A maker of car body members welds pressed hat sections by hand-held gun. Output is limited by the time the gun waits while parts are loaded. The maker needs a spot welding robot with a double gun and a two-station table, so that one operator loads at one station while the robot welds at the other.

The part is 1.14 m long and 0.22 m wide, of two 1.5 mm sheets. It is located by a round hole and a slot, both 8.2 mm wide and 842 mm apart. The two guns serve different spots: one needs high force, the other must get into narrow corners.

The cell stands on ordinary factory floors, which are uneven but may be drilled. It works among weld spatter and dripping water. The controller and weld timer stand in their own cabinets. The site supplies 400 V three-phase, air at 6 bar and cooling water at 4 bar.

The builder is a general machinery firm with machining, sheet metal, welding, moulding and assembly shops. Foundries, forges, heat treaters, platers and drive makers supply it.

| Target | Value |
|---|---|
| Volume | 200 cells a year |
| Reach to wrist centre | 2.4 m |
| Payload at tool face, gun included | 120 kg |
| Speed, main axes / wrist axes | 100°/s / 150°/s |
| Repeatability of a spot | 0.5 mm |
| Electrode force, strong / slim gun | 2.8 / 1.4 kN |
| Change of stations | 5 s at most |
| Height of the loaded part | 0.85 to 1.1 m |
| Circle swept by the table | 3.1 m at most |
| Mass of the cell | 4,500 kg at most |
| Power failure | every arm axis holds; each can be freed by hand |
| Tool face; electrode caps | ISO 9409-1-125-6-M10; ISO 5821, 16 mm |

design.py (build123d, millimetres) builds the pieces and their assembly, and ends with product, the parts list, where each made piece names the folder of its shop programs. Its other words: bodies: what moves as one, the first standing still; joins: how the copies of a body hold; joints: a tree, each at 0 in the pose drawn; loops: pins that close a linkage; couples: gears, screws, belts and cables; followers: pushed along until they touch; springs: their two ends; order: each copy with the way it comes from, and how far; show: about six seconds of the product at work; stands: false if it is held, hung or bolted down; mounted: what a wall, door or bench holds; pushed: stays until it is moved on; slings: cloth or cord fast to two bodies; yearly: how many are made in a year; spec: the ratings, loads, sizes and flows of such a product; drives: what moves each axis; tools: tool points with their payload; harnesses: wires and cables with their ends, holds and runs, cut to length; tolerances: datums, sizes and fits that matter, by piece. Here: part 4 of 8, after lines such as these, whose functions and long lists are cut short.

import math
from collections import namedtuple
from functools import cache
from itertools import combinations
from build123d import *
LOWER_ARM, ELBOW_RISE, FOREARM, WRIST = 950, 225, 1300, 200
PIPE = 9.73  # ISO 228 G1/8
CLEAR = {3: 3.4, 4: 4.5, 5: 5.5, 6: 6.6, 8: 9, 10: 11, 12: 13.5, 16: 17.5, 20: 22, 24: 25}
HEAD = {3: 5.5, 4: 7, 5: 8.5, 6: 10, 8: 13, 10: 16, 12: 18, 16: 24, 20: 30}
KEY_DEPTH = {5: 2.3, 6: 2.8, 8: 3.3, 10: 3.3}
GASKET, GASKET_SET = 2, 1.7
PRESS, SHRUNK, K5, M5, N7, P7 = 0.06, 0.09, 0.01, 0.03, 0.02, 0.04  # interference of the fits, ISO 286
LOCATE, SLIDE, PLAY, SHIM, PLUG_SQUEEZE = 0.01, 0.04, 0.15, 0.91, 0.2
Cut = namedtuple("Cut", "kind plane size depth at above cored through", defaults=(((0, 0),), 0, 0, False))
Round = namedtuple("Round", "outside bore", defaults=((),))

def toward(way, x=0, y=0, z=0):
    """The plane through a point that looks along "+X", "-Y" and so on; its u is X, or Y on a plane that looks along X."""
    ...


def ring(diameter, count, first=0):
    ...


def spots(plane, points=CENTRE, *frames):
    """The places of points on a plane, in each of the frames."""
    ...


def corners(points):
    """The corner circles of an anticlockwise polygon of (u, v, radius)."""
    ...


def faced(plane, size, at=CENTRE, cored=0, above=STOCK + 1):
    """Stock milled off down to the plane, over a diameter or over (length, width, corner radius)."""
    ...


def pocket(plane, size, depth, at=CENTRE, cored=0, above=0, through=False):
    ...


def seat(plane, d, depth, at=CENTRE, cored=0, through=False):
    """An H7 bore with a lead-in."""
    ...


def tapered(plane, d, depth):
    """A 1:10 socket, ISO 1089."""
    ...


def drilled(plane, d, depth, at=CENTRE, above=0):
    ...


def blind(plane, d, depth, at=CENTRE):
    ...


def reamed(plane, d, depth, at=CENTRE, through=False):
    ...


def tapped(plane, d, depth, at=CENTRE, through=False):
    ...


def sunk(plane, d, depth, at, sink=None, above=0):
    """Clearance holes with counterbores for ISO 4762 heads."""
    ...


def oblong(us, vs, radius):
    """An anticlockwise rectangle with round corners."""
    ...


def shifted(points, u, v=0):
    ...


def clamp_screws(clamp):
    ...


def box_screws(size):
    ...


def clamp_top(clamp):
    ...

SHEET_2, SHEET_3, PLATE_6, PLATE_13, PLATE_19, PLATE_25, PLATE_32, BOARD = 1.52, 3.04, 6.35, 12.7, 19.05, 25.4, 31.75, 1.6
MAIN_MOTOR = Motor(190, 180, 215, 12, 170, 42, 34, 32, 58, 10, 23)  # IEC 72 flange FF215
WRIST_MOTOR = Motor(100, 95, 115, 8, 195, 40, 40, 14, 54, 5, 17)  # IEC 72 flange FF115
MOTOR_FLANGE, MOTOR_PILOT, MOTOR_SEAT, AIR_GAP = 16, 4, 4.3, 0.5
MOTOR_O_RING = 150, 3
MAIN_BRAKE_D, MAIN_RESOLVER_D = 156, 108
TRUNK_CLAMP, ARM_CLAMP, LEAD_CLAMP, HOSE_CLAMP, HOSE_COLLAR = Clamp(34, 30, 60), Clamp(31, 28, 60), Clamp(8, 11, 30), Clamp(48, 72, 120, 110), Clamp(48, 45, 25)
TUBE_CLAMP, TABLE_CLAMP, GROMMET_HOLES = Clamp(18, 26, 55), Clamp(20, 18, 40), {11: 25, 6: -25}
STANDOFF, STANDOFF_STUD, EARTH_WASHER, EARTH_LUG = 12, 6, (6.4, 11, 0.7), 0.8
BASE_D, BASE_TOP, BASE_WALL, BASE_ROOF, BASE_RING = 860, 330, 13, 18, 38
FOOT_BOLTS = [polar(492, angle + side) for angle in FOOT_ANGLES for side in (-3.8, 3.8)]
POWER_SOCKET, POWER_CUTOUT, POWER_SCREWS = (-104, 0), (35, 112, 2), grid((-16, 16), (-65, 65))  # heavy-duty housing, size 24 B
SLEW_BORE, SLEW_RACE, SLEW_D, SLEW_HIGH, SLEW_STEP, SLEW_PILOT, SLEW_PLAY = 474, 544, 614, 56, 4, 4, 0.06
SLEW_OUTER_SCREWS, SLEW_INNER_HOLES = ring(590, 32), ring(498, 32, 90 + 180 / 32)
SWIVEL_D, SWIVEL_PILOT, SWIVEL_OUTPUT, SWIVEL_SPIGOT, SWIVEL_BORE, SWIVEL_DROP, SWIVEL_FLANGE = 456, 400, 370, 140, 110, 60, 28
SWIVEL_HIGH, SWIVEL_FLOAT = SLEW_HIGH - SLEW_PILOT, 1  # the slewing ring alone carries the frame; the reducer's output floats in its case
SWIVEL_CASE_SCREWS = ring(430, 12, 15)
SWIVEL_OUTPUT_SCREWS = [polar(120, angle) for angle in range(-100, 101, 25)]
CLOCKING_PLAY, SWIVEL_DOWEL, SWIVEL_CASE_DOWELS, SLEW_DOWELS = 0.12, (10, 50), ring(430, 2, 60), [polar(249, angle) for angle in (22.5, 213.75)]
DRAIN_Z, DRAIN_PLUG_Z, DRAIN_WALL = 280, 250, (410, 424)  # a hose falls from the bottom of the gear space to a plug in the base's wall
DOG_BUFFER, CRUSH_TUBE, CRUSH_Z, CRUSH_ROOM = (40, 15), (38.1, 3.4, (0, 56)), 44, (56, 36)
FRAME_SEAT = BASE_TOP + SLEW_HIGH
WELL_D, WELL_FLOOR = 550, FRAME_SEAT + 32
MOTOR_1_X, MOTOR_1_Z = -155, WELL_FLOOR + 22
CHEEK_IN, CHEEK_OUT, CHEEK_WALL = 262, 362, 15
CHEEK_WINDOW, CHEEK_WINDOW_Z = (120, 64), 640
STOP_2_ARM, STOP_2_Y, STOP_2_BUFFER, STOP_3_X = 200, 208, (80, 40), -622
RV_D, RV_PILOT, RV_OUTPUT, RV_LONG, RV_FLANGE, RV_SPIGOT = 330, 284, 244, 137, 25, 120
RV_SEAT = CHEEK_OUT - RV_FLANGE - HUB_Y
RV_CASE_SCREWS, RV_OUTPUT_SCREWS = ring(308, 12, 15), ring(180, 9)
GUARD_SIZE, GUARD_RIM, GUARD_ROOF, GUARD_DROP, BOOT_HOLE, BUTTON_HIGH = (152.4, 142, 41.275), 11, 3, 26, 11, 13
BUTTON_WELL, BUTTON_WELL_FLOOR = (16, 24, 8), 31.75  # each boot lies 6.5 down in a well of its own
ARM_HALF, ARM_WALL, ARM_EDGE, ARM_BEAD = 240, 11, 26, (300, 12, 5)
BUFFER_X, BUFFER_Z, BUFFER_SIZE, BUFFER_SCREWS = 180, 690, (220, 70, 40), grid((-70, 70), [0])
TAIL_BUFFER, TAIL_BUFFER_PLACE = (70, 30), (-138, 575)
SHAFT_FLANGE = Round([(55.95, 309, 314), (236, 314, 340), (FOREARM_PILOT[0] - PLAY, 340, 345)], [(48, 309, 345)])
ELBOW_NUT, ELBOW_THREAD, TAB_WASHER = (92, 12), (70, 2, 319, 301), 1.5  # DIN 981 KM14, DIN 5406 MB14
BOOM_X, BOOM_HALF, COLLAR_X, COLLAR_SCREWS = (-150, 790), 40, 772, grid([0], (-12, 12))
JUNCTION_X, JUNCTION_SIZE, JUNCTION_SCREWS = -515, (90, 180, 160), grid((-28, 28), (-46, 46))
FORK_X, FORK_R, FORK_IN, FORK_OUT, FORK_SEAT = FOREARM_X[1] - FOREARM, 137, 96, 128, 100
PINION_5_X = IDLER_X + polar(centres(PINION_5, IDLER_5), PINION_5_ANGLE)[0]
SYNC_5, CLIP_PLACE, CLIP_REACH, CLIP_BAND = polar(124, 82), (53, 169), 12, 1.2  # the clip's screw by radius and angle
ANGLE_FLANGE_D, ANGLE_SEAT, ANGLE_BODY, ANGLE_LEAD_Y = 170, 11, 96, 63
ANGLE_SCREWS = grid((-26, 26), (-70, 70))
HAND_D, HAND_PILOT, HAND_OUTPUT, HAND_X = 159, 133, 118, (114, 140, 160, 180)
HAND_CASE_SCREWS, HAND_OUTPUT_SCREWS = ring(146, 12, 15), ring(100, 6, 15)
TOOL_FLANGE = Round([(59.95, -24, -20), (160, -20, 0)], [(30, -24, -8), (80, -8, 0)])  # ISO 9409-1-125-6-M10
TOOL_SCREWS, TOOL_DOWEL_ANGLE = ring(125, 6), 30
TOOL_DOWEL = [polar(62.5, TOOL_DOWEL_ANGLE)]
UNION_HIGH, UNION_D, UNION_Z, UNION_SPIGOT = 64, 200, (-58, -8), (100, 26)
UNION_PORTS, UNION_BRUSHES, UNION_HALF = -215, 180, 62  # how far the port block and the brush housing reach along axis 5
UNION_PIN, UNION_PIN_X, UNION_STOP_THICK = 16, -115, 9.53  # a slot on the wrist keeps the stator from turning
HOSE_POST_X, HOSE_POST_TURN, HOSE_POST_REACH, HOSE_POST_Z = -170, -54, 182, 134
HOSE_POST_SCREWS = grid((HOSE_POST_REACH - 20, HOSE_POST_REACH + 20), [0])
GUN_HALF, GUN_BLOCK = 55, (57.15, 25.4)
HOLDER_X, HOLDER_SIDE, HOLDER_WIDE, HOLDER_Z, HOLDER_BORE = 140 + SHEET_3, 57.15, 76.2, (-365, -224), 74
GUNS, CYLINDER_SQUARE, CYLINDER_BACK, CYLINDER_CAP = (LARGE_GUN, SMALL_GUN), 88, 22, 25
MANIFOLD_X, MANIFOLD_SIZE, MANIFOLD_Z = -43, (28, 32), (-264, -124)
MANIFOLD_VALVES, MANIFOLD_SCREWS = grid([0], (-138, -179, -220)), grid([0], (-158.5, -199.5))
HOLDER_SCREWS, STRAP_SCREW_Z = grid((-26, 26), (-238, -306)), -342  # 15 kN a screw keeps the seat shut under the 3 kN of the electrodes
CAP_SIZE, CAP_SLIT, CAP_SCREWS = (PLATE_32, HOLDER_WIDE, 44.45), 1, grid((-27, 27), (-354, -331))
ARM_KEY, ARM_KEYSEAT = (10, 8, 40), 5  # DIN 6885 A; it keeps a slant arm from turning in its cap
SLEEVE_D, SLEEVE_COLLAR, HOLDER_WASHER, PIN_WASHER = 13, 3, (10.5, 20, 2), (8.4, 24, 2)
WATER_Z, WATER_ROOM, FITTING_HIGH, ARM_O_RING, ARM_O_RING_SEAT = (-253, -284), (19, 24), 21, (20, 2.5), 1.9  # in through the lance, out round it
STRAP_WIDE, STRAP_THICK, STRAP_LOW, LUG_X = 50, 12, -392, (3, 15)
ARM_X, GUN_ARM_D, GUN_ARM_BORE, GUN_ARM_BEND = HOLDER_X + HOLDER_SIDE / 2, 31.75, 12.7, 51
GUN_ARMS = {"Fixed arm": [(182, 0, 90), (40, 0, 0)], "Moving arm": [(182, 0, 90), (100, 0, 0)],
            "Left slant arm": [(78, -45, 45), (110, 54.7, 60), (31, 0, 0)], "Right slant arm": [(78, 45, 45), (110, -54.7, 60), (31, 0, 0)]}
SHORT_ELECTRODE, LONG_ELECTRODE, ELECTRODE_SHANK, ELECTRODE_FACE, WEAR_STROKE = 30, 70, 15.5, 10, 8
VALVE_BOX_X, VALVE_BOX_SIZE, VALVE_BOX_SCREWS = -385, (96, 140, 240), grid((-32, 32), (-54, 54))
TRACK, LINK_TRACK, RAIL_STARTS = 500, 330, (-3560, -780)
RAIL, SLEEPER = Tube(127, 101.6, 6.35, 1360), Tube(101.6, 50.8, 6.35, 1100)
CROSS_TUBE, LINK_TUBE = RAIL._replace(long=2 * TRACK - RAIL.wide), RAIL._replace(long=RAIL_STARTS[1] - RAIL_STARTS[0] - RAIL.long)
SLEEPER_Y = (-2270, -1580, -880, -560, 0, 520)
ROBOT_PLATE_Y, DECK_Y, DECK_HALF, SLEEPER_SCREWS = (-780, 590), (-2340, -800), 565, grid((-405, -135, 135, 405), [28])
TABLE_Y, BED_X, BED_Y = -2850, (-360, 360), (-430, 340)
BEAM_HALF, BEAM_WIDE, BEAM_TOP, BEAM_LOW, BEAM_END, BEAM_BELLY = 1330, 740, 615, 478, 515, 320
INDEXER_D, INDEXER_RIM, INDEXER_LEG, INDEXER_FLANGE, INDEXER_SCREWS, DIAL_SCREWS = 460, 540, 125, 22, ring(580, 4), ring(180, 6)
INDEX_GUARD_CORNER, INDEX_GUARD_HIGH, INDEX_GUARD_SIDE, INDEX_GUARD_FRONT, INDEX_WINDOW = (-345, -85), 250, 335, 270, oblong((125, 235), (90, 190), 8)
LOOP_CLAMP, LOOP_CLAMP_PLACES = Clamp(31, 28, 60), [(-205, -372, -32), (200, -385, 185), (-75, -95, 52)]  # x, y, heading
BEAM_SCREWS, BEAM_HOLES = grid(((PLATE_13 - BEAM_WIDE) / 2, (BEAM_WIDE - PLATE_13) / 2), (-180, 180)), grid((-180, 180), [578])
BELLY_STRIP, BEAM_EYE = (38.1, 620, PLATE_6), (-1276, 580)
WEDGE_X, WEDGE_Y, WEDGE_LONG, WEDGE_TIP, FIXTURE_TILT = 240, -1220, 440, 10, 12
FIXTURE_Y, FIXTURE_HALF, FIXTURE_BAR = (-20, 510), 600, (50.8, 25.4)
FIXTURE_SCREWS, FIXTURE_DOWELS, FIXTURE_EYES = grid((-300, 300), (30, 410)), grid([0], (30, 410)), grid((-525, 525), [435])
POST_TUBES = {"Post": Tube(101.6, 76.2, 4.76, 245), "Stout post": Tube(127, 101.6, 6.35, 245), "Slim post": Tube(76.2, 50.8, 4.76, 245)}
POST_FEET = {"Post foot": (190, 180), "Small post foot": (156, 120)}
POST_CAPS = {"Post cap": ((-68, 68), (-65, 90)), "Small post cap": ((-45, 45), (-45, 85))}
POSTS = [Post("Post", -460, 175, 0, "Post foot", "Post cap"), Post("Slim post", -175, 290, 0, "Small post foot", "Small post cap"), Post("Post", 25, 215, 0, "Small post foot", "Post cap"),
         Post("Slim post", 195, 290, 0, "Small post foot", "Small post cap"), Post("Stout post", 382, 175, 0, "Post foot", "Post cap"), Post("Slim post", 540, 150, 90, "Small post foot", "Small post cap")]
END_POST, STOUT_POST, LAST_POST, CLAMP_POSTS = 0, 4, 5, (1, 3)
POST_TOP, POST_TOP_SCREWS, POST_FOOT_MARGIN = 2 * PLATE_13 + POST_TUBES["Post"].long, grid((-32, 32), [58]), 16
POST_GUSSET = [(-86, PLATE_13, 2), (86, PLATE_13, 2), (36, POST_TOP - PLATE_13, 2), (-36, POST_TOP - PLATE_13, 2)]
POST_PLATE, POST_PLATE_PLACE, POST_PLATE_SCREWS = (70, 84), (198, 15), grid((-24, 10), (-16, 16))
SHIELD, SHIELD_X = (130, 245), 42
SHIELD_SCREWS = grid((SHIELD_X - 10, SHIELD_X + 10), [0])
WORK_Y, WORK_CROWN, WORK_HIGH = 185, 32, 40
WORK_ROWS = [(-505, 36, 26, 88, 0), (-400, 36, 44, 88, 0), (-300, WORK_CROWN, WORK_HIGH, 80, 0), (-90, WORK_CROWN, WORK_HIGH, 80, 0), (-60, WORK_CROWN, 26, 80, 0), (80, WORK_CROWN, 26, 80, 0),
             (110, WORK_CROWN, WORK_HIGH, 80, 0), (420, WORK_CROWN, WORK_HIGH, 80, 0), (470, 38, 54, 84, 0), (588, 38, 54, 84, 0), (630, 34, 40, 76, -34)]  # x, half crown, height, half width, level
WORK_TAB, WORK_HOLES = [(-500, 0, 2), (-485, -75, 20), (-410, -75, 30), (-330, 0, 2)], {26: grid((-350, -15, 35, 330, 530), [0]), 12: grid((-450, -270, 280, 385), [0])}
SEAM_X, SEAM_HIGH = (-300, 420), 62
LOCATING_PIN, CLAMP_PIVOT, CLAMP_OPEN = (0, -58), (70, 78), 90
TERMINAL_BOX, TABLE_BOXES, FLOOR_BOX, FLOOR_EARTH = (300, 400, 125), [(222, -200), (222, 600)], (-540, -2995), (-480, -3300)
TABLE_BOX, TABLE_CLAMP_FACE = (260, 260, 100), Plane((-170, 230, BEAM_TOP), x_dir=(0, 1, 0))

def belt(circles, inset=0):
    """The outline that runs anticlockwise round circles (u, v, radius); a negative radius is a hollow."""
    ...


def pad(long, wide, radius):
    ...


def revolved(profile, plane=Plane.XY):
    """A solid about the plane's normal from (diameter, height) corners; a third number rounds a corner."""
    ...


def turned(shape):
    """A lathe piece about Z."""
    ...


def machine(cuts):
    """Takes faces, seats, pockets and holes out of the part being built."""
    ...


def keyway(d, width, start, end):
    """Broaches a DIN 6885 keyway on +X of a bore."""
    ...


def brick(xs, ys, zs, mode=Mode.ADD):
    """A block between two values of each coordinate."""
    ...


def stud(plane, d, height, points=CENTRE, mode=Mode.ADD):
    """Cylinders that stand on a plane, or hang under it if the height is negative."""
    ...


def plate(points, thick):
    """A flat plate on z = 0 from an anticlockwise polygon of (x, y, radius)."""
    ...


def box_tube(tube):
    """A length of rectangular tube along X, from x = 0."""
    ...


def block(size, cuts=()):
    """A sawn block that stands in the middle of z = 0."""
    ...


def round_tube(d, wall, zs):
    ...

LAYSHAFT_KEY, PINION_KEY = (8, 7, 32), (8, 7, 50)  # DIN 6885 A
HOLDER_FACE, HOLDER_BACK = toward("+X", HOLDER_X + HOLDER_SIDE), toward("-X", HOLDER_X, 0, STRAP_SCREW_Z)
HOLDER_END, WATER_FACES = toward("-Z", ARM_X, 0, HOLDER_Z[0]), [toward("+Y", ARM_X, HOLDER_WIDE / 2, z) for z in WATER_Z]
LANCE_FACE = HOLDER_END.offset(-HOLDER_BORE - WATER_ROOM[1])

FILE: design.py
HOLDER_CUTS = [seat(HOLDER_END, GUN_ARM_D + SLIDE, HOLDER_BORE), Cut("counterbore", HOLDER_END, WATER_ROOM[0], HOLDER_BORE + WATER_ROOM[1]),
               pocket(HOLDER_END.offset(-HOLDER_BORE), ARM_O_RING[0] + 2 * ARM_O_RING[1], ARM_O_RING_SEAT),
               pocket(HOLDER_FACE, (HOLDER_WIDE + 22, CAP_SIZE[2] + 12, 10), HOLDER_SIDE / 2, [(0, HOLDER_Z[0] + CAP_SIZE[2] / 2 - 5.5)])]
HOLDER_JIG = [drilled(HOLDER_FACE, SLEEVE_D + 0.5, HOLDER_SIDE, HOLDER_SCREWS), tapped(HOLDER_BACK, 10, 15, through=True), tapped(toward("+X", ARM_X), 8, 20, CAP_SCREWS),
              tapped(LANCE_FACE, PIPE, 12), *[cut for face in WATER_FACES for cut in (tapped(face, PIPE, 9), blind(face, 5, HOLDER_WIDE / 2 - 1))]]
CAP_PLACE, CAP_FACE = (ARM_X + CAP_SLIT + CAP_SIZE[0] / 2, 0, HOLDER_Z[0]), toward("+X", CAP_SIZE[0] / 2, 0, -HOLDER_Z[0])
CAP_CUTS = [pocket(Plane.XY.offset(CAP_SIZE[2]), GUN_ARM_D, CAP_SIZE[2], [(ARM_X - CAP_PLACE[0], 0)], through=True),
            faced(toward("-X", ARM_X - CAP_PLACE[0] + GUN_ARM_D / 2 + KEY_DEPTH[ARM_KEY[0]], 0, CAP_SIZE[2] / 2), (ARM_KEY[0], CAP_SIZE[2] + 16, ARM_KEY[0] / 2))]
ARM_KEY_FACE = toward("-X", ARM_KEYSEAT - GUN_ARM_D / 2, 0, CAP_SIZE[2] / 2 - HOLDER_BORE)
ARM_KEY_CUTS = [faced(ARM_KEY_FACE, (ARM_KEY[0], ARM_KEY[2], ARM_KEY[0] / 2), above=ARM_KEYSEAT + 0.5)]
CAP_HOLES = [drilled(CAP_FACE, CLEAR[8], CAP_SIZE[0], CAP_SCREWS)]


def make_arm_holder():
    with BuildPart() as part:
        brick((HOLDER_X, HOLDER_X + HOLDER_SIDE), (-HOLDER_WIDE / 2, HOLDER_WIDE / 2), HOLDER_Z)
        machine(HOLDER_CUTS + HOLDER_JIG)
    return part.part


def make_arm_cap():
    """Slackened, it lets a straight arm turn until the electrodes meet; a slant arm is keyed to it."""
    return block(CAP_SIZE, CAP_CUTS + CAP_HOLES)


def arm_stations(runs):
    """Frames along a gun arm, Z ahead: its start, then for each run the straight's end and the bend's middle and end."""
    stations = [Location(Plane((0, 0, 0), x_dir=(1, 0, 0), z_dir=(0, 0, -1)))]
    for straight, turn, bend in runs:
        here = stations[-1] * Pos(0, 0, straight) * Rot(0, 0, turn)
        stations += [here * Pos(GUN_ARM_BEND, 0) * Rot(0, bend * share, 0) * Pos(-GUN_ARM_BEND, 0) for share in (0, 0.5, 1)]
    return stations


def electrode_seat(runs):
    return [tapered(Plane(arm_stations(runs)[-1]), ELECTRODE_SHANK, 20)]


def bent_tube(runs, d, bore, before=0, beyond=0):
    """A tube along a gun arm's middle line, longer by so much at its two ends."""
    _, *stations, _, _, tip = arm_stations(runs)
    points = [Vector(0, 0, before), *(station.position for station in stations), (tip * Pos(0, 0, beyond)).position]
    with BuildPart() as part:
        with BuildLine():
            for k, (_, _, bend) in enumerate(runs):
                Line(*points[3 * k:3 * k + 2])
                if bend:
                    ThreePointArc(*points[3 * k + 1:3 * k + 4])
        with BuildSketch(Plane.XY.offset(before)):
            Circle(d / 2)
            Circle(bore / 2, mode=Mode.SUBTRACT)
        sweep()
    return part.part


def gun_arm(runs, cuts=()):
    with BuildPart() as part:
        add(bent_tube(runs, GUN_ARM_D, GUN_ARM_BORE))
        machine([*electrode_seat(runs), *cuts])
    return part.part


def make_fixed_arm():
    return gun_arm(GUN_ARMS["Fixed arm"])


def make_moving_arm():
    return gun_arm(GUN_ARMS["Moving arm"])


def make_left_slant_arm():
    return gun_arm(GUN_ARMS["Left slant arm"], ARM_KEY_CUTS)


def make_right_slant_arm():
    return gun_arm(GUN_ARMS["Right slant arm"], ARM_KEY_CUTS)


# ---------------------------------------------------------------- Floor frame
def sawn(tube, cuts=()):
    with BuildPart() as part:
        box_tube(tube)
        machine(cuts)
    return part.part


RAIL_TAPS = [tapped(Plane.XY.offset(RAIL.high / 2), 6, RAIL.wall, [(y - RAIL_STARTS[0], -TRACK - x) for x, y in (*shifted(box_screws(TERMINAL_BOX), *FLOOR_BOX), FLOOR_EARTH)], True)]


def make_floor_rail():
    return sawn(RAIL, RAIL_TAPS)


def make_cross_tube():
    return sawn(CROSS_TUBE)


def make_link_tube():
    return sawn(LINK_TUBE)


SLEEPER_TAPS = [tapped(toward("+Z", SLEEPER.long / 2, 0, SLEEPER.high / 2), 6, SLEEPER.wall, SLEEPER_SCREWS, True)]
DECK_SCREWS = [at for y in (SLEEPER_Y[0], SLEEPER_Y[2]) for at in shifted(SLEEPER_SCREWS, 0, y)]


def make_sleeper():
    return sawn(SLEEPER, SLEEPER_TAPS)


def flat_plate(xs, ys, radius, thick, cuts=()):
    with BuildPart() as part:
        plate(oblong(xs, ys, radius), thick)
        machine(cuts)
    return part.part


def tube_cap(tube):
    """It leaves half of the wall free for the weld."""
    return flat_plate(*(((tube.wall - side) / 2, (side - tube.wall) / 2) for side in tube[:2]), 1.5 * tube.wall, SHEET_3)


def make_rail_cap():
    return tube_cap(RAIL)


def make_sleeper_cap():
    return tube_cap(SLEEPER)


ROBOT_PLATE_TAPS = [tapped(Plane.XY.offset(PLATE_32), 24, PLATE_32, [(v, -u) for u, v in FOOT_BOLTS], True)]
FOOT_LUG_TAP = [tapped(Plane.XY.offset(PLATE_25), 24, PLATE_25, through=True)]

LOOP_CLAMP_FACES = [Plane(Pos(x, y, PLATE_19) * Rot(0, 0, heading)) for x, y, heading in LOOP_CLAMP_PLACES]
BED_TAPS = [tapped(Plane.XY.offset(PLATE_19), 16, PLATE_19, INDEXER_SCREWS, True), *(tapped(face, 6, PLATE_19, clamp_screws(LOOP_CLAMP), True) for face in LOOP_CLAMP_FACES)]


def make_robot_plate():
    return flat_plate((-DECK_HALF, DECK_HALF), ROBOT_PLATE_Y, 20, PLATE_32, ROBOT_PLATE_TAPS)


def make_deck_plate():
    return flat_plate((-DECK_HALF, DECK_HALF), DECK_Y, 10, PLATE_6, [drilled(Plane.XY.offset(PLATE_6), 7, PLATE_6, DECK_SCREWS)])


def make_foot_lug():
    return flat_plate((-170, 45), (-55, 55), 10, PLATE_25, FOOT_LUG_TAP)


def make_table_bed():
    return flat_plate(BED_X, BED_Y, 15, PLATE_19, BED_TAPS)


def make_side_guard():
    return flat_plate((PLATE_6, INDEX_GUARD_SIDE), (0, INDEX_GUARD_HIGH), 4, PLATE_6)


def make_front_guard():
    """The table's supply goes in through its window."""
    with BuildPart() as part:
        plate(oblong((0, INDEX_GUARD_FRONT), (0, INDEX_GUARD_HIGH), 4), PLATE_6)
        extrude(belt(corners(INDEX_WINDOW)), PLATE_6, dir=(0, 0, 1), mode=Mode.SUBTRACT)
    return part.part


# ---------------------------------------------------------------- Table
BEAM_INSIDE, BEAM_UNDER = BEAM_WIDE / 2 - PLATE_13, BEAM_TOP - PLATE_6
BEAM_HUB_HOLES = [drilled(Plane.XY.offset(PLATE_19), CLEAR[16], PLATE_19, DIAL_SCREWS)]
BEAM_SIDE_TAPS = [tapped(toward("+Y", 0, BEAM_UNDER, PLATE_13 / 2), 8, 16, [(y, 0) for _, y in BEAM_SCREWS[:2]]), tapped(Plane.XY.offset(PLATE_13), 12, PLATE_13, [BEAM_EYE], True)]
POST_FACE = toward("-Z", *POST_PLATE_PLACE, -POST_TUBES["Stout post"].high / 2)
POST_TAPS = [tapped(POST_FACE, 6, POST_TUBES["Stout post"].wall, POST_PLATE_SCREWS, True)]


def foot_holes(foot, side):
    """Two opposite corners of a post's foot: 1 for its screws, -1 for its dowels."""
    u, v = (size / 2 - POST_FOOT_MARGIN for size in POST_FEET[foot])
    return [(-u, -side * v), (u, side * v)]


POST_PLACES = [Pos(post.x, post.y) * Rot(0, 0, post.turn) for post in POSTS]
POST_SCREWS, POST_DOWELS = ([tuple(at.position)[:2] for post, place in zip(POSTS, POST_PLACES) for at in spots(Plane.XY, foot_holes(post.foot, side), place)] for side in (1, -1))
FIXTURE_BAR_TAPS = [tapped(Plane.XY.offset(FIXTURE_BAR[1]), 12, FIXTURE_BAR[1], [(x, 0) for x, _ in FIXTURE_SCREWS[::2]], True), reamed(Plane.XY.offset(FIXTURE_BAR[1]), 10, FIXTURE_BAR[1], through=True)]
FIXTURE_HOLES = [drilled(Plane.XY.offset(PLATE_19), CLEAR[12], PLATE_19, FIXTURE_SCREWS),
                 tapped(Plane.XY.offset(PLATE_19), 12, PLATE_19, FIXTURE_EYES + POST_SCREWS, True),
                 reamed(Plane.XY.offset(PLATE_19), 10, PLATE_19, FIXTURE_DOWELS + POST_DOWELS, True)]
POST_FOOT_DOWELS = {foot: [reamed(Plane.XY.offset(PLATE_13), 10, PLATE_13, foot_holes(foot, -1), True)] for foot in POST_FEET}
BEAM_TOP_TAPS = [tapped(Plane.XY.offset(PLATE_6), 6, PLATE_6, [at for box in TABLE_BOXES for at in shifted(box_screws(TABLE_BOX), *box)], True),
                 tapped(TABLE_CLAMP_FACE.offset(-BEAM_UNDER), 6, PLATE_6, clamp_screws(TABLE_CLAMP), True), drilled(Plane.XY.offset(PLATE_6), CLEAR[8], PLATE_6, BEAM_SCREWS)]
POST_CAP_EDGES = [toward("+Y", 0, POST_CAPS["Post cap"][1][1], PLATE_13 / 2), Plane((POST_CAPS["Small post cap"][0][1], 18, PLATE_13 / 2), x_dir=(0, -1, 0), z_dir=(1, 0, 0))]
POST_CAP_TAPS = {"Post cap": [reamed(Plane.XY.offset(PLATE_13), 8, PLATE_13, [LOCATING_PIN], True), tapped(POST_CAP_EDGES[0], 6, 12, SHIELD_SCREWS)],
                 "Small post cap": [tapped(Plane.XY.offset(PLATE_13), 8, PLATE_13, POST_TOP_SCREWS, True), tapped(POST_CAP_EDGES[1], 6, 12, SHIELD_SCREWS)]}


def make_beam_side():
    with BuildPart() as part:
        plate([(-BEAM_HALF, BEAM_END, 2), (-BEAM_BELLY, BEAM_LOW, 50), (BEAM_BELLY, BEAM_LOW, 50), (BEAM_HALF, BEAM_END, 2), (BEAM_HALF, BEAM_UNDER, 2), (-BEAM_HALF, BEAM_UNDER, 2)], PLATE_13)
        machine([drilled(Plane.XY.offset(PLATE_13), 14, PLATE_13, BEAM_HOLES), *BEAM_SIDE_TAPS])
    return part.part


def make_belly_strip():
    return block(BELLY_STRIP)


def make_beam_rib():
    return flat_plate((-BEAM_INSIDE, BEAM_INSIDE), (BEAM_END, BEAM_UNDER), 2, PLATE_13)


def make_beam_hub():
    return flat_plate((-BEAM_INSIDE, BEAM_INSIDE), (-BEAM_BELLY + 10, BEAM_BELLY - 10), 3, PLATE_19, [*BEAM_HUB_HOLES, drilled(Plane.XY.offset(PLATE_19), 110, PLATE_19)])


def make_beam_top():
    return flat_plate((-BEAM_WIDE / 2, BEAM_WIDE / 2), (-BEAM_HALF, BEAM_HALF), 3, PLATE_6, [drilled(Plane.XY.offset(PLATE_6), 230, PLATE_6), *BEAM_TOP_TAPS])


def make_fixture_wedge():
    with BuildPart() as part:
        plate([(0, 0, 2), (WEDGE_LONG, 0, 2), (WEDGE_LONG, WEDGE_TIP + WEDGE_LONG * math.tan(math.radians(FIXTURE_TILT)), 2), (0, WEDGE_TIP, 2)], PLATE_13)
    return part.part


def make_fixture_bar():
    with BuildPart() as part:
        brick((-BEAM_INSIDE, BEAM_INSIDE), (-FIXTURE_BAR[0] / 2, FIXTURE_BAR[0] / 2), (0, FIXTURE_BAR[1]))
        machine(FIXTURE_BAR_TAPS)
    return part.part


def make_fixture_plate():
    return flat_plate((-FIXTURE_HALF, FIXTURE_HALF), FIXTURE_Y, 10, PLATE_19, FIXTURE_HOLES)


def make_post_foot(name):
    holes = [drilled(Plane.XY.offset(PLATE_13), CLEAR[12], PLATE_13, foot_holes(name, 1)), *POST_FOOT_DOWELS[name]]
    return flat_plate(*((-side / 2, side / 2) for side in POST_FEET[name]), 12, PLATE_13, holes)


def make_post(name):
    return sawn(POST_TUBES[name], POST_TAPS if name == "Stout post" else ())


def make_post_plate():
    return flat_plate(*((-side / 2, side / 2) for side in POST_PLATE[::-1]), 3, PLATE_6, [drilled(Plane.XY.offset(PLATE_6), CLEAR[6], PLATE_6, POST_PLATE_SCREWS)])


def make_post_cap(name):
    return flat_plate(*POST_CAPS[name], 6, PLATE_13, POST_CAP_TAPS[name])


def make_post_gusset():
    with BuildPart() as part:
        plate(POST_GUSSET, PLATE_6)
    return part.part


def make_spatter_shield():
    """It hangs from two screws on either side of the origin."""
    with BuildPart() as part:
        plate(oblong((-20, SHIELD[0] - 20), (-5.5, SHIELD[1] - 5.5), 4), SHEET_3)
        stud(Plane.XY, CLEAR[6], SHEET_3, shifted(SHIELD_SCREWS, -SHIELD_X), Mode.SUBTRACT)
    return part.part


def make_workpiece():
    """A joggled hat section with a turned-down end, a tab, and an upright seam whose two sheets are drawn as one"""
    with BuildPart() as part:
        for x, crown, high, half, z in WORK_ROWS:
            under = [(crown - 1, z + high - SHEET_2), (crown + 11, z), (half, z)]
            over = [(half, z + SHEET_2), (crown + 12.1, z + SHEET_2), (crown + 0.1, z + high)]
            with BuildSketch(toward("+X", x)):
                Polygon(*under, *over, *[(-u, v) for u, v in (under + over)[::-1]], align=None)
        loft(ruled=True)
        crest = [(x, high - 1) for x, _, high, _, _ in WORK_ROWS if SEAM_X[0] <= x <= SEAM_X[1]]
        with BuildSketch(toward("-Y", y=WORK_CROWN - 1)):
            Polygon(*crest, (SEAM_X[1] - 25, SEAM_HIGH), (SEAM_X[0] + 25, SEAM_HIGH), align=None)
        extrude(amount=SHEET_2)
        extrude(Plane(Pos(0, -79, 0.2) * Rot(50, 0, 0)) * belt(corners(WORK_TAB)), SHEET_2)
        hole, slot = ([(POSTS[k].x, POSTS[k].y + LOCATING_PIN[1] - WORK_Y)] for k in (STOUT_POST, END_POST))
        machine([drilled(Plane.XY.offset(SHEET_2), 8.2, SHEET_2, hole), pocket(Plane.XY.offset(SHEET_2), (14, 8.2, 4.1), SHEET_2, slot),
                 *(drilled(Plane.XY.offset(SEAM_HIGH), d, SEAM_HIGH, places) for d, places in WORK_HOLES.items())])
    return part.part


# ---------------------------------------------------------------- Bought: fasteners, bearings, seals
def hexagon(plane, across, height, mode=Mode.ADD):
    with BuildSketch(plane) as section:
        RegularPolygon(across / 2, 6, major_radius=False)
    extrude(section.sketch, height, mode=mode)


@cache
def make_screw(d, length):
    """ISO 4762."""
    with BuildPart() as part:
        add(revolved([(0, -length), (d - 0.8, -length), (d, 0.4 - length), (d, 0), (HEAD[d], 0), (HEAD[d], 0.9 * d), (HEAD[d] - 0.2 * d, d), (0, d)]))
        hexagon(Plane.XY.offset(d), {3: 2.5, 4: 3, 5: 4, 6: 5, 8: 6, 10: 8, 12: 10, 16: 14, 20: 17}[d], -0.55 * d, Mode.SUBTRACT)
    return part.part


def make_anchor_bolt():
    """ISO 4017 M24x70."""
    with BuildPart() as part:
        stud(Plane.XY, 24, -70)
        hexagon(Plane.XY, 36, 15)
    return part.part


def make_diamond_pin(d, length, head):
    """Its shank is pressed in; its head is relieved along X and locates across that line only."""
    with BuildPart() as part:
        stud(Plane.XY, d + N7, length)
        with BuildSketch(Plane.XY.offset(length - head)):
            Circle(d)
            with BuildSketch(mode=Mode.SUBTRACT):
                Circle(d / 2 - 0.015)
                Polygon((0.4 * d, 0), (0, 0.6 * d), (-0.4 * d, 0), (0, -0.6 * d), align=None, mode=Mode.INTERSECT)
        extrude(amount=head, mode=Mode.SUBTRACT)
    return part.part


def make_pin(d, length):
    """A dowel or a threaded rod."""
    with BuildPart() as part:
        stud(Plane.XY, d, length)
    return part.part


def make_plug():
    with BuildPart() as part:
        add(revolved([(0, -8), (PIPE, -8), (PIPE, 0), (14, 0), (14, 3), (0, 3)]))
        hexagon(Plane.XY.offset(3), 5, -5, Mode.SUBTRACT)
    return part.part


def make_core_plug(d):
    """It closes a tooling hole."""
    return revolved([(0, -3), (d + PLUG_SQUEEZE, -3, 0.8), (d + PLUG_SQUEEZE, 3), (d - 2, 3), (d - 2, -2), (0, -2)])


def make_washer(bore, d, thick):
    return round_tube(d, (d - bore) / 2, (0, thick))


def make_thin_nut():
    """ISO 4035 M24."""
    with BuildPart() as part:
        hexagon(Plane.XY, 36, 12)
        stud(Plane.XY, 24, 12, mode=Mode.SUBTRACT)
    return part.part


def make_standoff():
    with BuildPart() as part:
        hexagon(Plane.XY, 5.5, STANDOFF)
        stud(Plane.XY, 3, -STANDOFF_STUD)
        stud(Plane.XY.offset(STANDOFF), 3, -7, mode=Mode.SUBTRACT)
    return part.part


def make_key(wide, high, long):
    with BuildPart() as part:
        with BuildSketch():
            SlotOverall(long, wide, rotation=90)
        extrude(amount=high)
    return part.part


def make_lock_nut():
    d, high = ELBOW_NUT
    with BuildPart() as part:
        add(revolved([(70, 0), (84, 0), (d, 3), (d, high), (70, high)]))
        with PolarLocations(d / 2, 4):
            Box(7, 8, 3 * high, mode=Mode.SUBTRACT)
    return part.part


def make_tab_washer():
    """With its tongue for the shaft's slot, and one tab bent up into the nut."""
    with BuildPart() as part:
        add(round_tube(85, 7.45, (0, TAB_WASHER)))
        with Locations((0, 0, TAB_WASHER / 2)), PolarLocations(45, 18, 360 / 19, 360 * 18 / 19):
            Box(8, 7.5, TAB_WASHER)
        brick((31.5, 44.5), (-3.75, 3.75), (0, TAB_WASHER))
        brick((43, 44.5), (-3.75, 3.75), (0, 8))
    return part.part


def make_circlip():
    with BuildPart() as part:
        add(round_tube(75, 5, (0, 2.5)))
        brick((0, 50), (-7, 7), (0, 3), Mode.SUBTRACT)
    return part.part


def race(bearing):
    """The diameter of the outer raceway at the two faces of the outer ring."""
    step, taper = bearing.d - bearing.bore, bearing.name.startswith("taper")
    return bearing.d - step * (0.4 if taper else 0.25), bearing.d - step * (0.15 if taper else 0.25)


@cache
def make_inner_ring(bearing):
    (low, high), (small, large), rim = bearing.cup, race(bearing), bearing.bore + 0.3 * (bearing.d - bearing.bore)
    return revolved([(bearing.bore, 0), (rim, 0), (rim, low + 1), (small - 0.06, low + 1), (small + (large - small) * (high - low - 1) / (high - low) - 0.06, high - 1), (rim, high - 1), (rim, bearing.wide), (bearing.bore, bearing.wide)])


@cache
def make_outer_ring(bearing):
    (low, high), (small, large) = bearing.cup, race(bearing)
    shoulders = [(small - 2, high), (small - 2, high - 0.97), (small, high - 0.97), (small, low + 0.97), (small - 2, low + 0.97), (small - 2, low)]
    return revolved([(bearing.d, low), (bearing.d, high), *(shoulders if small == large else [(large, high), (small, low)])])


def make_seal(bore, d, wide):
    """A rubber case with a lip."""
    return revolved([(bore + 2, 0), (d, 0), (d, wide), (d - 4, wide), (d - 4, wide / 3), (bore + 5, wide / 3), (bore + 4, wide * 0.85), (bore, wide * 0.85), (bore, wide * 0.65)])


def make_clamp(clamp):
    """DIN 3015."""
    top, half = clamp_top(clamp), clamp.bore / 2 + 16
    with BuildPart() as part:
        plate(oblong((-clamp.long / 2, clamp.long / 2), (-half, half), 4), top.origin.Z)
        stud(toward("+X", -clamp.long / 2, 0, clamp.high), clamp.bore, clamp.long, mode=Mode.SUBTRACT)
        stud(top, CLEAR[6], -top.origin.Z, clamp_screws(clamp), Mode.SUBTRACT)
    return part.part


COLLAR_TAPS = [tapped(toward("-Z"), 6, 19, COLLAR_SCREWS)]


def make_hose_collar():
    bore, high, _, long = HOSE_COLLAR
    with BuildPart() as part:
        stud(toward("+X", -long / 2, 0, high), bore + 20, long)
        fillet(part.edges().filter_by(GeomType.CIRCLE), 4)
        brick((4 - long / 2, long / 2 - 4), (-20, 20), (0, high))
        stud(toward("+X", -long / 2, 0, high), bore, long, mode=Mode.SUBTRACT)
        machine(COLLAR_TAPS)
    return part.part


def make_lead_clip():
    """A cushioned P-clip; its screw stands at the origin."""
    loop, bore = toward("+Y", CLIP_REACH, -5, -LEAD_CLAMP.bore / 2), LEAD_CLAMP.bore
    with BuildPart() as part:
        brick((-4, CLIP_REACH), (-5, 5), (0, CLIP_BAND))
        stud(loop, bore + 2 * CLIP_BAND - 0.2, 10)
        stud(loop, bore, 10, mode=Mode.SUBTRACT)
        stud(Plane.XY, CLEAR[4], CLIP_BAND, mode=Mode.SUBTRACT)
    return part.part


def make_window_grommet():
    """With a lip on each side of the wall."""
    with BuildPart() as part:
        for z, thick, lip in ((0, 3, 8), (-CHEEK_WALL, CHEEK_WALL, 0), (-CHEEK_WALL - 3, 3, 3)):
            with BuildSketch(Plane.XY.offset(z)):
                SlotOverall(CHEEK_WINDOW[0] + lip, CHEEK_WINDOW[1] + lip)
            extrude(amount=thick)
        machine([drilled(Plane.XY.offset(3), d, CHEEK_WALL + 6, [(u, 0)]) for d, u in GROMMET_HOLES.items()])
    return part.part


def make_forearm_grommet():
    d, start, end = SHAFT_FLANGE.bore[0]
    return revolved([(12, start - 3), (d + 2, start - 3), (d + 4, start), (d, start), (d, end), (d + 10, end), (d + 10, end + 3), (12, end + 3)])


def make_arm_buffer():
    long, wide, high = BUFFER_SIZE
    with BuildPart() as part:
        with BuildSketch():
            SlotOverall(long, wide)
        extrude(amount=high)
        fillet(part.faces().sort_by(Axis.Z)[-1].edges(), 10)
        machine(sunk(Plane.XY.offset(high), 10, high, BUFFER_SCREWS, high - 10))
    return part.part


def make_shoulder_buffer():
    d, high = STOP_2_BUFFER
    return revolved([(0, -20), (12, -20), (12, 0), (d, 0), (d, high, 8), (0, high)])


def make_tail_buffer():
    d, high = TAIL_BUFFER
    return revolved([(0, -ARM_WALL), (10, -ARM_WALL), (10, 0), (d, 0), (d, high, 5), (0, high)])


def make_stop_buffer():
    d, high = DOG_BUFFER
    return revolved([(0, 11), (8, 11), (8, 0), (d, 0), (d, high, 3), (0, high)])


def make_grommet(d, bore, wall):
    """With a lip on each side of the wall under z = 0."""
    return revolved([(bore, -wall - 3), (d + 2, -wall - 3), (d + 4, -wall), (d, -wall), (d, 0), (d + 6, 0), (d + 6, 3), (bore, 3)])


def make_button_boot():
    """Its stem ends just over the switch."""
    stem = STANDOFF + BOARD + BUTTON_HIGH + 0.4 - GASKET_SET - BUTTON_WELL_FLOOR
    return revolved([(0, stem), (4, stem), (4, 2), (BOOT_HOLE - 3, 2), (BOOT_HOLE - 3, -GUARD_ROOF - 1.5), (BOOT_HOLE + 1, -GUARD_ROOF - 1.5), (BOOT_HOLE + 2, -GUARD_ROOF),
                     (BOOT_HOLE, -GUARD_ROOF), (BOOT_HOLE, 0), (BOOT_HOLE + 4, 0), (BOOT_HOLE + 4, 3, 2), (0, 3)])


def make_taper_plug():
    with BuildPart() as part:
        stud(Plane.XY, PIPE, -8)
        hexagon(Plane.XY, 5, -4, Mode.SUBTRACT)
    return part.part


def make_socket_nut(d):
    with BuildPart() as part:
        hexagon(Plane.XY, d + 7, -5)
        stud(Plane.XY, d, -5, mode=Mode.SUBTRACT)
    return part.part


def make_socket(d):
    """A bulkhead connector or coupling."""
    return revolved([(0, -22), (d, -22), (d, 0), (d + 8, 0), (d + 8, 4), (d, 4), (d, 30), (d - 5, 30), (d - 5, 12), (0, 12)])


def make_power_socket():
    with BuildPart() as part:
        extrude(pad(43, 140, 5), 4)
        extrude(pad(43, 120, 5), 29)
        extrude(Plane.XY.offset(12) * pad(*POWER_CUTOUT), 17, mode=Mode.SUBTRACT)
        extrude(pad(34, 104, 2), -22)
        stud(Plane.XY, CLEAR[4], 4, POWER_SCREWS, Mode.SUBTRACT)
    return part.part


# ---------------------------------------------------------------- Bought: motors; z = 0 is the flange's face, the shaft points to -z
def motor_shell(motor, start, end):
    """A length of the housing, bevelled at the corners for the screws."""
    with BuildSketch(Plane.XY.offset(start)) as section:
        Rectangle(motor.square - 4, motor.square - 4)
        Rectangle(*[motor.circle - HEAD[motor.screw] - 4] * 2, rotation=45, mode=Mode.INTERSECT)
    extrude(section.sketch, end - start)


def motor_sockets(motor):
    """The mouths of the power and the signal connector: on the side of a main motor's stator, at the end of the others."""
    end, apart = motor.stator + motor.brake + motor.resolver, motor.plug + 2
    return [toward("+Y", x, motor.square / 2 + 22, motor.stator - 22) if motor is MAIN_MOTOR else toward("+Z", 0, x, end + 12) for x in (-apart, apart)]


def keyed_shaft(motor, plane, mode=Mode.ADD):
    """The shaft end, or the room that it needs."""
    room = mode == Mode.SUBTRACT
    stud(plane, motor.shaft, -motor.reach - room, mode=mode)
    with Locations(plane.offset(-motor.reach - room)):
        Box(motor.shaft / 2 + KEY_DEPTH[motor.key] - 0.3 * (not room), motor.key, motor.reach + 1 if room else motor.reach * 0.6, align=(Align.MIN, Align.CENTER, Align.MIN), mode=mode)


@cache
def make_stator(motor):
    with BuildPart() as part:
        with BuildSketch():
            Rectangle(motor.square, motor.square)
            Circle(motor.circle / 2 + 1.4 * motor.screw, mode=Mode.INTERSECT)
        extrude(amount=MOTOR_FLANGE)
        stud(Plane.XY, motor.spigot - (PLAY if motor is MAIN_MOTOR else CLOCKING_PLAY), -MOTOR_PILOT)
        motor_shell(motor, MOTOR_FLANGE, motor.stator)
        add(revolved([(0, -MOTOR_PILOT), (motor.shaft + 6.06, -MOTOR_PILOT), (motor.shaft + 6.06, 22), (motor.square / 2, 22), (motor.square / 2, motor.stator - 12),
                      (motor.shaft + 6.06, motor.stator - 12), (motor.shaft + 6.06, motor.stator), (0, motor.stator)]), mode=Mode.SUBTRACT)
        stud(Plane.XY, CLEAR[motor.screw], MOTOR_FLANGE, ring(motor.circle, 4, 45), Mode.SUBTRACT)
        if motor is MAIN_MOTOR:
            add(round_tube(MOTOR_O_RING[0] + 8.4, 4.2, (-MOTOR_PILOT, 2.1 - MOTOR_PILOT)), mode=Mode.SUBTRACT)
            chamfer(part.faces().sort_by(Axis.Z)[-1].outer_wire().edges(), 6)
            for mouth in motor_sockets(motor):
                stud(mouth, motor.plug + 4, -26)
    return part.part


@cache
def make_rotor(motor):
    """Shaft, magnets, brake disc and resolver rotor."""
    journal, magnets, disc, end = motor.shaft + 6, motor.square / 2 - 2 * AIR_GAP, motor.stator + 4, motor.stator + motor.brake
    with BuildPart() as part:
        add(revolved([(0, -MOTOR_PILOT), (journal, -MOTOR_PILOT), (journal, 22.1), (magnets, 22.1), (magnets, motor.stator - 12.1), (journal, motor.stator - 12.1), (journal, disc),
                      (motor.square * 0.66, disc), (motor.square * 0.66, disc + 6), (journal, disc + 6), (journal, end + 4), (32, end + 4), (32, end + 20), (0, end + 20)]))
        keyed_shaft(motor, Plane.XY)
    return part.part


@cache
def make_brake(motor):
    start = motor.stator
    with BuildPart() as part:
        if motor is MAIN_MOTOR:
            add(revolved([(0, start), (MAIN_BRAKE_D, start), (MAIN_BRAKE_D, start + motor.brake, 10), (0, start + motor.brake)]))
        else:
            motor_shell(motor, start, start + motor.brake)
        chamfer(part.faces().sort_by(Axis.Z)[0].edges(), 1.5)
        add(revolved([(0, start), (motor.square * 0.7, start), (motor.square * 0.7, start + 10.2), (motor.shaft + 10, start + 10.2), (motor.shaft + 10, start + motor.brake), (0, start + motor.brake)]), mode=Mode.SUBTRACT)
    return part.part


@cache
def make_resolver(motor):
    start = motor.stator + motor.brake
    with BuildPart() as part:
        if motor is MAIN_MOTOR:
            add(revolved([(0, start), (MAIN_RESOLVER_D, start), (MAIN_RESOLVER_D, start + motor.resolver, 10), (0, start + motor.resolver)]))
        else:
            motor_shell(motor, start, start + motor.resolver)
            chamfer(part.faces().sort_by(Axis.Z)[-1].edges(), 6)
            for mouth in motor_sockets(motor) if motor.plug else []:
                stud(mouth, motor.plug + 4, -13)
        stud(Plane.XY.offset(start), 32 + 2 * AIR_GAP, 24, mode=Mode.SUBTRACT)
    return part.part


def make_o_ring(bore, cord):
    with BuildPart() as part:
        Torus((bore + cord) / 2, cord / 2)
    return part.part


# ---------------------------------------------------------------- Bought: reducers
def make_input_pinion(motor, sleeve, pinion, long):
    """The reducer's input gear, as it sits on the motor."""
    with BuildPart() as part:
        add(revolved([(0, -5), (sleeve, -5), (sleeve, -motor.reach - 6), (pinion, -motor.reach - 6), (pinion, -long), (0, -long)]))
        keyed_shaft(motor, Plane.XY, Mode.SUBTRACT)
    return part.part


SWIVEL_PORT = toward("+Y", 0, SWIVEL_PILOT / 2, DRAIN_Z - BASE_TOP)
SWIVEL_CASE_CUTS = [tapped(SWIVEL_PORT, PIPE, 6), blind(SWIVEL_PORT, 5, 11), blind(toward("+Z", 0, SWIVEL_OUTPUT / 2 + 3, -40), 4, BASE_TOP - 40 - DRAIN_Z),
                    drilled(Plane.XY.offset(SWIVEL_FLANGE), SWIVEL_DOWEL[0], SWIVEL_FLANGE, SWIVEL_CASE_DOWELS)]


def make_swivel_case():
    bore, high, low = SWIVEL_OUTPUT + 0.4, 10 + SWIVEL_FLOAT, -40 - SWIVEL_FLOAT
    with BuildPart() as part:
        add(revolved([(bore, SWIVEL_FLANGE), (bore, high), (bore + 10, high), (bore + 10, low), (bore, low), (bore, -SWIVEL_DROP),
                      (SWIVEL_PILOT - CLOCKING_PLAY, -SWIVEL_DROP), (SWIVEL_PILOT - CLOCKING_PLAY, 0), (SWIVEL_D, 0), (SWIVEL_D, SWIVEL_FLANGE)]))
        stud(Plane.XY, CLEAR[12], SWIVEL_FLANGE, SWIVEL_CASE_SCREWS, Mode.SUBTRACT)
        machine(SWIVEL_CASE_CUTS)
    return part.part


SWIVEL_TAPS = [tapped(Plane.XY.offset(SWIVEL_HIGH), 16, 28, SWIVEL_OUTPUT_SCREWS)]
SLEW_TAPS = [tapped(Plane.XY.offset(SLEW_HIGH), 12, 26, SLEW_INNER_HOLES)]


def make_swivel_output():
    with BuildPart() as part:
        add(revolved([(SWIVEL_BORE, -SWIVEL_DROP, 12), (SWIVEL_OUTPUT, -SWIVEL_DROP), (SWIVEL_OUTPUT, -40), (SWIVEL_OUTPUT + 10, -40), (SWIVEL_OUTPUT + 10, 10), (SWIVEL_OUTPUT, 10), (SWIVEL_OUTPUT, SWIVEL_HIGH),
                      (SWIVEL_SPIGOT - SLIDE, SWIVEL_HIGH), (SWIVEL_SPIGOT - SLIDE, SWIVEL_HIGH + 5), (SWIVEL_BORE, SWIVEL_HIGH + 5)]))
        add(revolved([(0, 0), (52, 0), (52, -12), (32, -12), (32, -34), (0, -34)], toward("+Z", MOTOR_1_X, 0, SLEW_HIGH)), mode=Mode.SUBTRACT)
        machine(SWIVEL_TAPS)
    return part.part


def slew_race(gap):
    middle = SLEW_HIGH / 2
    return [(SLEW_RACE + gap, middle - 10), (SLEW_RACE + 20 + gap, middle), (SLEW_RACE + gap, middle + 10)]


def make_slew_outer_ring():
    top = SLEW_HIGH - SLEW_STEP
    with BuildPart() as part:
        add(revolved([(SLEW_RACE + 0.1, 0), *slew_race(0.1), (SLEW_RACE + 0.1, top), (SLEW_D - SLEW_PLAY, top), (SLEW_D - SLEW_PLAY, 0)]))
        machine(sunk(Plane.XY.offset(top), 12, top, SLEW_OUTER_SCREWS))
    return part.part


def make_slew_inner_ring():
    with BuildPart() as part:
        add(revolved([(SLEW_RACE, SLEW_STEP), *slew_race(0), (SLEW_RACE, SLEW_HIGH), (SLEW_BORE, SLEW_HIGH), (SLEW_BORE, SLEW_STEP)]))
        machine([*SLEW_TAPS, reamed(Plane.XY.offset(SLEW_HIGH), SWIVEL_DOWEL[0], SWIVEL_DOWEL[1] + FRAME_SEAT - WELL_FLOOR, SLEW_DOWELS)])
    return part.part


def make_shoulder_case():
    pilot = RV_PILOT - PLAY
    with BuildPart() as part:
        add(revolved([(RV_OUTPUT + 0.1, 12), (pilot, 12), (pilot, RV_SEAT), (RV_D, RV_SEAT), (RV_D, RV_SEAT + RV_FLANGE), (pilot, RV_SEAT + RV_FLANGE), (pilot, RV_LONG),
                      (RV_OUTPUT + 0.1, RV_LONG), (RV_OUTPUT + 0.1, 100.05), (RV_OUTPUT + 16.1, 100.05), (RV_OUTPUT + 16.1, 39.95), (RV_OUTPUT + 0.1, 39.95)]))
        stud(Plane.XY.offset(RV_SEAT), CLEAR[12], RV_FLANGE, RV_CASE_SCREWS, Mode.SUBTRACT)
    return part.part


def make_shoulder_output():
    with BuildPart() as part:
        add(revolved([(0, -6), (RV_SPIGOT - PLAY, -6), (RV_SPIGOT - PLAY, 0), (RV_OUTPUT, 0), (RV_OUTPUT, 40), (RV_OUTPUT + 16, 40), (RV_OUTPUT + 16, 100), (RV_OUTPUT, 100), (RV_OUTPUT, RV_LONG),
                      (52, RV_LONG), (52, 88), (32, 88), (32, 66), (0, 66)]))
        machine(sunk(Plane.XY.offset(RV_LONG), 16, RV_LONG, RV_OUTPUT_SCREWS, 22))
    return part.part


ANGLE_INPUT, ANGLE_OUTPUT = toward("-X", FORK_X - 5), toward("-Y", PINION_5_X)
ANGLE_TAPS, ANGLE_REACH = [tapped(ANGLE_INPUT, 8, 18, ring(WRIST_MOTOR.circle, 4, 45))], PINION_5_X - FORK_X - 31


def make_angle_case():
    half = ANGLE_BODY / 2
    with BuildPart() as part:
        stud(ANGLE_INPUT, ANGLE_FLANGE_D - 0.05, -5 - ANGLE_SEAT)
        with BuildSketch(ANGLE_INPUT):
            RectangleRounded(ANGLE_BODY, ANGLE_BODY, 6)
        extrude(amount=FORK_X - 5 - PINION_5_X - half + 6)
        stud(ANGLE_OUTPUT.offset(half), 45.06, -ANGLE_BODY, mode=Mode.SUBTRACT)
        stud(ANGLE_OUTPUT.offset(20.05), 71, -40.1, mode=Mode.SUBTRACT)
        machine([pocket(ANGLE_INPUT, WRIST_MOTOR.spigot, MOTOR_SEAT), pocket(ANGLE_INPUT, 27, ANGLE_REACH + 0.5), drilled(ANGLE_INPUT, 28, 16, [(ANGLE_LEAD_Y, 0)]), *sunk(ANGLE_INPUT, 8, 16, ANGLE_SCREWS), *ANGLE_TAPS])
    return part.part


def make_angle_output():
    half = ANGLE_BODY / 2
    with BuildPart() as part:
        add(revolved([(24, -half), (45, -half), (45, -20), (70, -20), (70, 20), (45, 20), (45, half), (24, half)]))
        keyway(24, PINION_KEY[0], -half, half)
    return part.part


HAND_TAPS = [tapped(Plane.XY.offset(HAND_X[3]), 10, 20, HAND_OUTPUT_SCREWS)]


def make_hand_case():
    back, seat_x, front, _ = HAND_X
    with BuildPart() as part:
        add(revolved([(HAND_OUTPUT + 0.1, back), (HAND_PILOT - PLAY, back), (HAND_PILOT - PLAY, seat_x), (HAND_D, seat_x), (HAND_D, front), (HAND_OUTPUT + 0.1, front),
                      (HAND_OUTPUT + 0.1, 150.05), (HAND_OUTPUT + 6.1, 150.05), (HAND_OUTPUT + 6.1, 124.95), (HAND_OUTPUT + 0.1, 124.95)]))
        stud(Plane.XY.offset(seat_x), CLEAR[6], front - seat_x, HAND_CASE_SCREWS, Mode.SUBTRACT)
    return part.part


def make_hand_output():
    back, front = HAND_X[0], HAND_X[3]
    with BuildPart() as part:
        add(revolved([(0, 144), (27, 144), (27, back), (HAND_OUTPUT, back), (HAND_OUTPUT, 125), (HAND_OUTPUT + 6, 125), (HAND_OUTPUT + 6, 150), (HAND_OUTPUT, 150), (HAND_OUTPUT, front), (60, front), (60, front - 5), (0, front - 5)]))
        machine(HAND_TAPS)
    return part.part


# ---------------------------------------------------------------- Bought: gun and hose parts
JUNCTION_TAPS = [tapped(Plane.XY, 8, 16, JUNCTION_SCREWS)]
VALVE_BOX_TAPS = [tapped(Plane.XY, 8, 16, VALVE_BOX_SCREWS)]
LUG_FACE = toward("+X", LUG_X[1], 0, STRAP_SCREW_Z)
MANIFOLD_FACE = toward("-Y", MANIFOLD_X, -GUN_HALF)

TRANSFORMER_TAPS, SMALL_TRANSFORMER_TAPS = (
    [*[tapped(toward(way, y=side * GUN_HALF), 8, 20, [(x, -side * z) for x, z in gun.screws]) for way, side in (("+Y", 1), ("-Y", -1))],
     *[tapped(toward(way, side * LUG_X[1], 0, STRAP_SCREW_Z + gun.rise), 10, LUG_X[1] - LUG_X[0], through=True) for way, side in (("+X", 1), ("-X", -1))]] for gun in GUNS)
TRANSFORMER_TAPS.append(tapped(MANIFOLD_FACE, 5, 10, MANIFOLD_SCREWS))
HOSE_POST_SEAT = Plane(Pos(HOSE_POST_X, 0, UNION_Z[1]) * Rot(0, 0, HOSE_POST_TURN) * Pos(-HOSE_POST_REACH, 0))
UNION_TAPS, UNION_CORE, UNION_LAND = [tapped(HOSE_POST_SEAT, 8, 16, HOSE_POST_SCREWS)], TOOL_FLANGE.outside[1][0], (176, -46, -20)


def make_union_rotor():
    """Its upper face is that of ISO 9409-1-125-6-M10; the lines leave through its spigot."""
    (d, long), (land, low, high), pilot = UNION_SPIGOT, UNION_LAND, TOOL_FLANGE.bore[-1][0] - SLIDE
    with BuildPart() as part:
        add(turned(Round([(d - 8, -UNION_HIGH - long, -UNION_HIGH - 7), (d - SLIDE, -UNION_HIGH - 7, -UNION_HIGH), (UNION_CORE, -UNION_HIGH, low), UNION_LAND, (UNION_CORE, high, 0), (pilot, 0, 7)])))
        machine([drilled(Plane.XY, CLEAR[10], UNION_HIGH, TOOL_SCREWS), pocket(Plane.XY, 10 + SLIDE, 14, [(u, -v) for u, v in TOOL_DOWEL]), reamed(toward("-Z", z=-UNION_HIGH), 10, 12, TOOL_DOWEL)])
    return part.part


def make_union_stator():
    """The ring with its port block, its brush housing and its stop pin."""
    (low, top), (land, start, end) = UNION_Z, UNION_LAND
    with BuildPart() as part:
        add(revolved([(0, low), (UNION_D, low, 4), (UNION_D, top, 8), (0, top)]))
        extrude(Plane.XY.offset(low) * belt(corners(oblong((UNION_PORTS, UNION_BRUSHES), (-UNION_HALF, UNION_HALF), 6))), top - low, dir=(0, 0, 1))
        stud(Plane.XY.offset(top), UNION_PIN, WRIST - HAND_X[2] - top, [(UNION_PIN_X, 0)])
        stud(Plane.XY.offset(low), UNION_CORE + 0.1, top - low, mode=Mode.SUBTRACT)
        stud(Plane.XY.offset(start - 0.05), land + 0.1, end - start + 0.1, mode=Mode.SUBTRACT)
        machine(UNION_TAPS)
    return part.part


def hanging_box(size, radius, edge):
    """A box under z = 0 with a raised lid on its -Y side."""
    long, wide, high = size
    with BuildPart() as part:
        extrude(pad(long, wide, radius), high, dir=(0, 0, -1))
        fillet(part.faces().sort_by(Axis.Z)[0].edges(), edge)
        extrude(toward("-Y", 0, -wide / 2, -high / 2) * pad(long - 2 * radius - 4, high - 2 * edge - 14, 6), 3, dir=(0, -1, 0))
    return part.part


def make_junction_box():
    with BuildPart() as part:
        add(hanging_box(JUNCTION_SIZE, 28, 14))
        plate(oblong((-28, 28), (-35, 35), 10), 122)
        machine(JUNCTION_TAPS)
    return part.part


def make_valve_box():
    with BuildPart() as part:
        add(hanging_box(VALVE_BOX_SIZE, 8, 3))
        machine(VALVE_BOX_TAPS)
    return part.part


def transformer_core(gun, xs, zs):
    """The potted core with its two secondary lugs and the gland of its cable."""
    with BuildPart() as part:
        brick(xs, (-GUN_HALF, GUN_HALF), zs)
        chamfer(part.edges().filter_by(Axis.X), 8)
        for side in (1, -1):
            brick([side * x for x in LUG_X], (-STRAP_WIDE / 2, STRAP_WIDE / 2), (HOLDER_Z[0] + gun.rise, zs[0]))
        hexagon(toward("+Y", *gun.gland).offset(-6), 27, -16)
        stud(toward("+Y", *gun.gland), 25, -6)
    return part.part
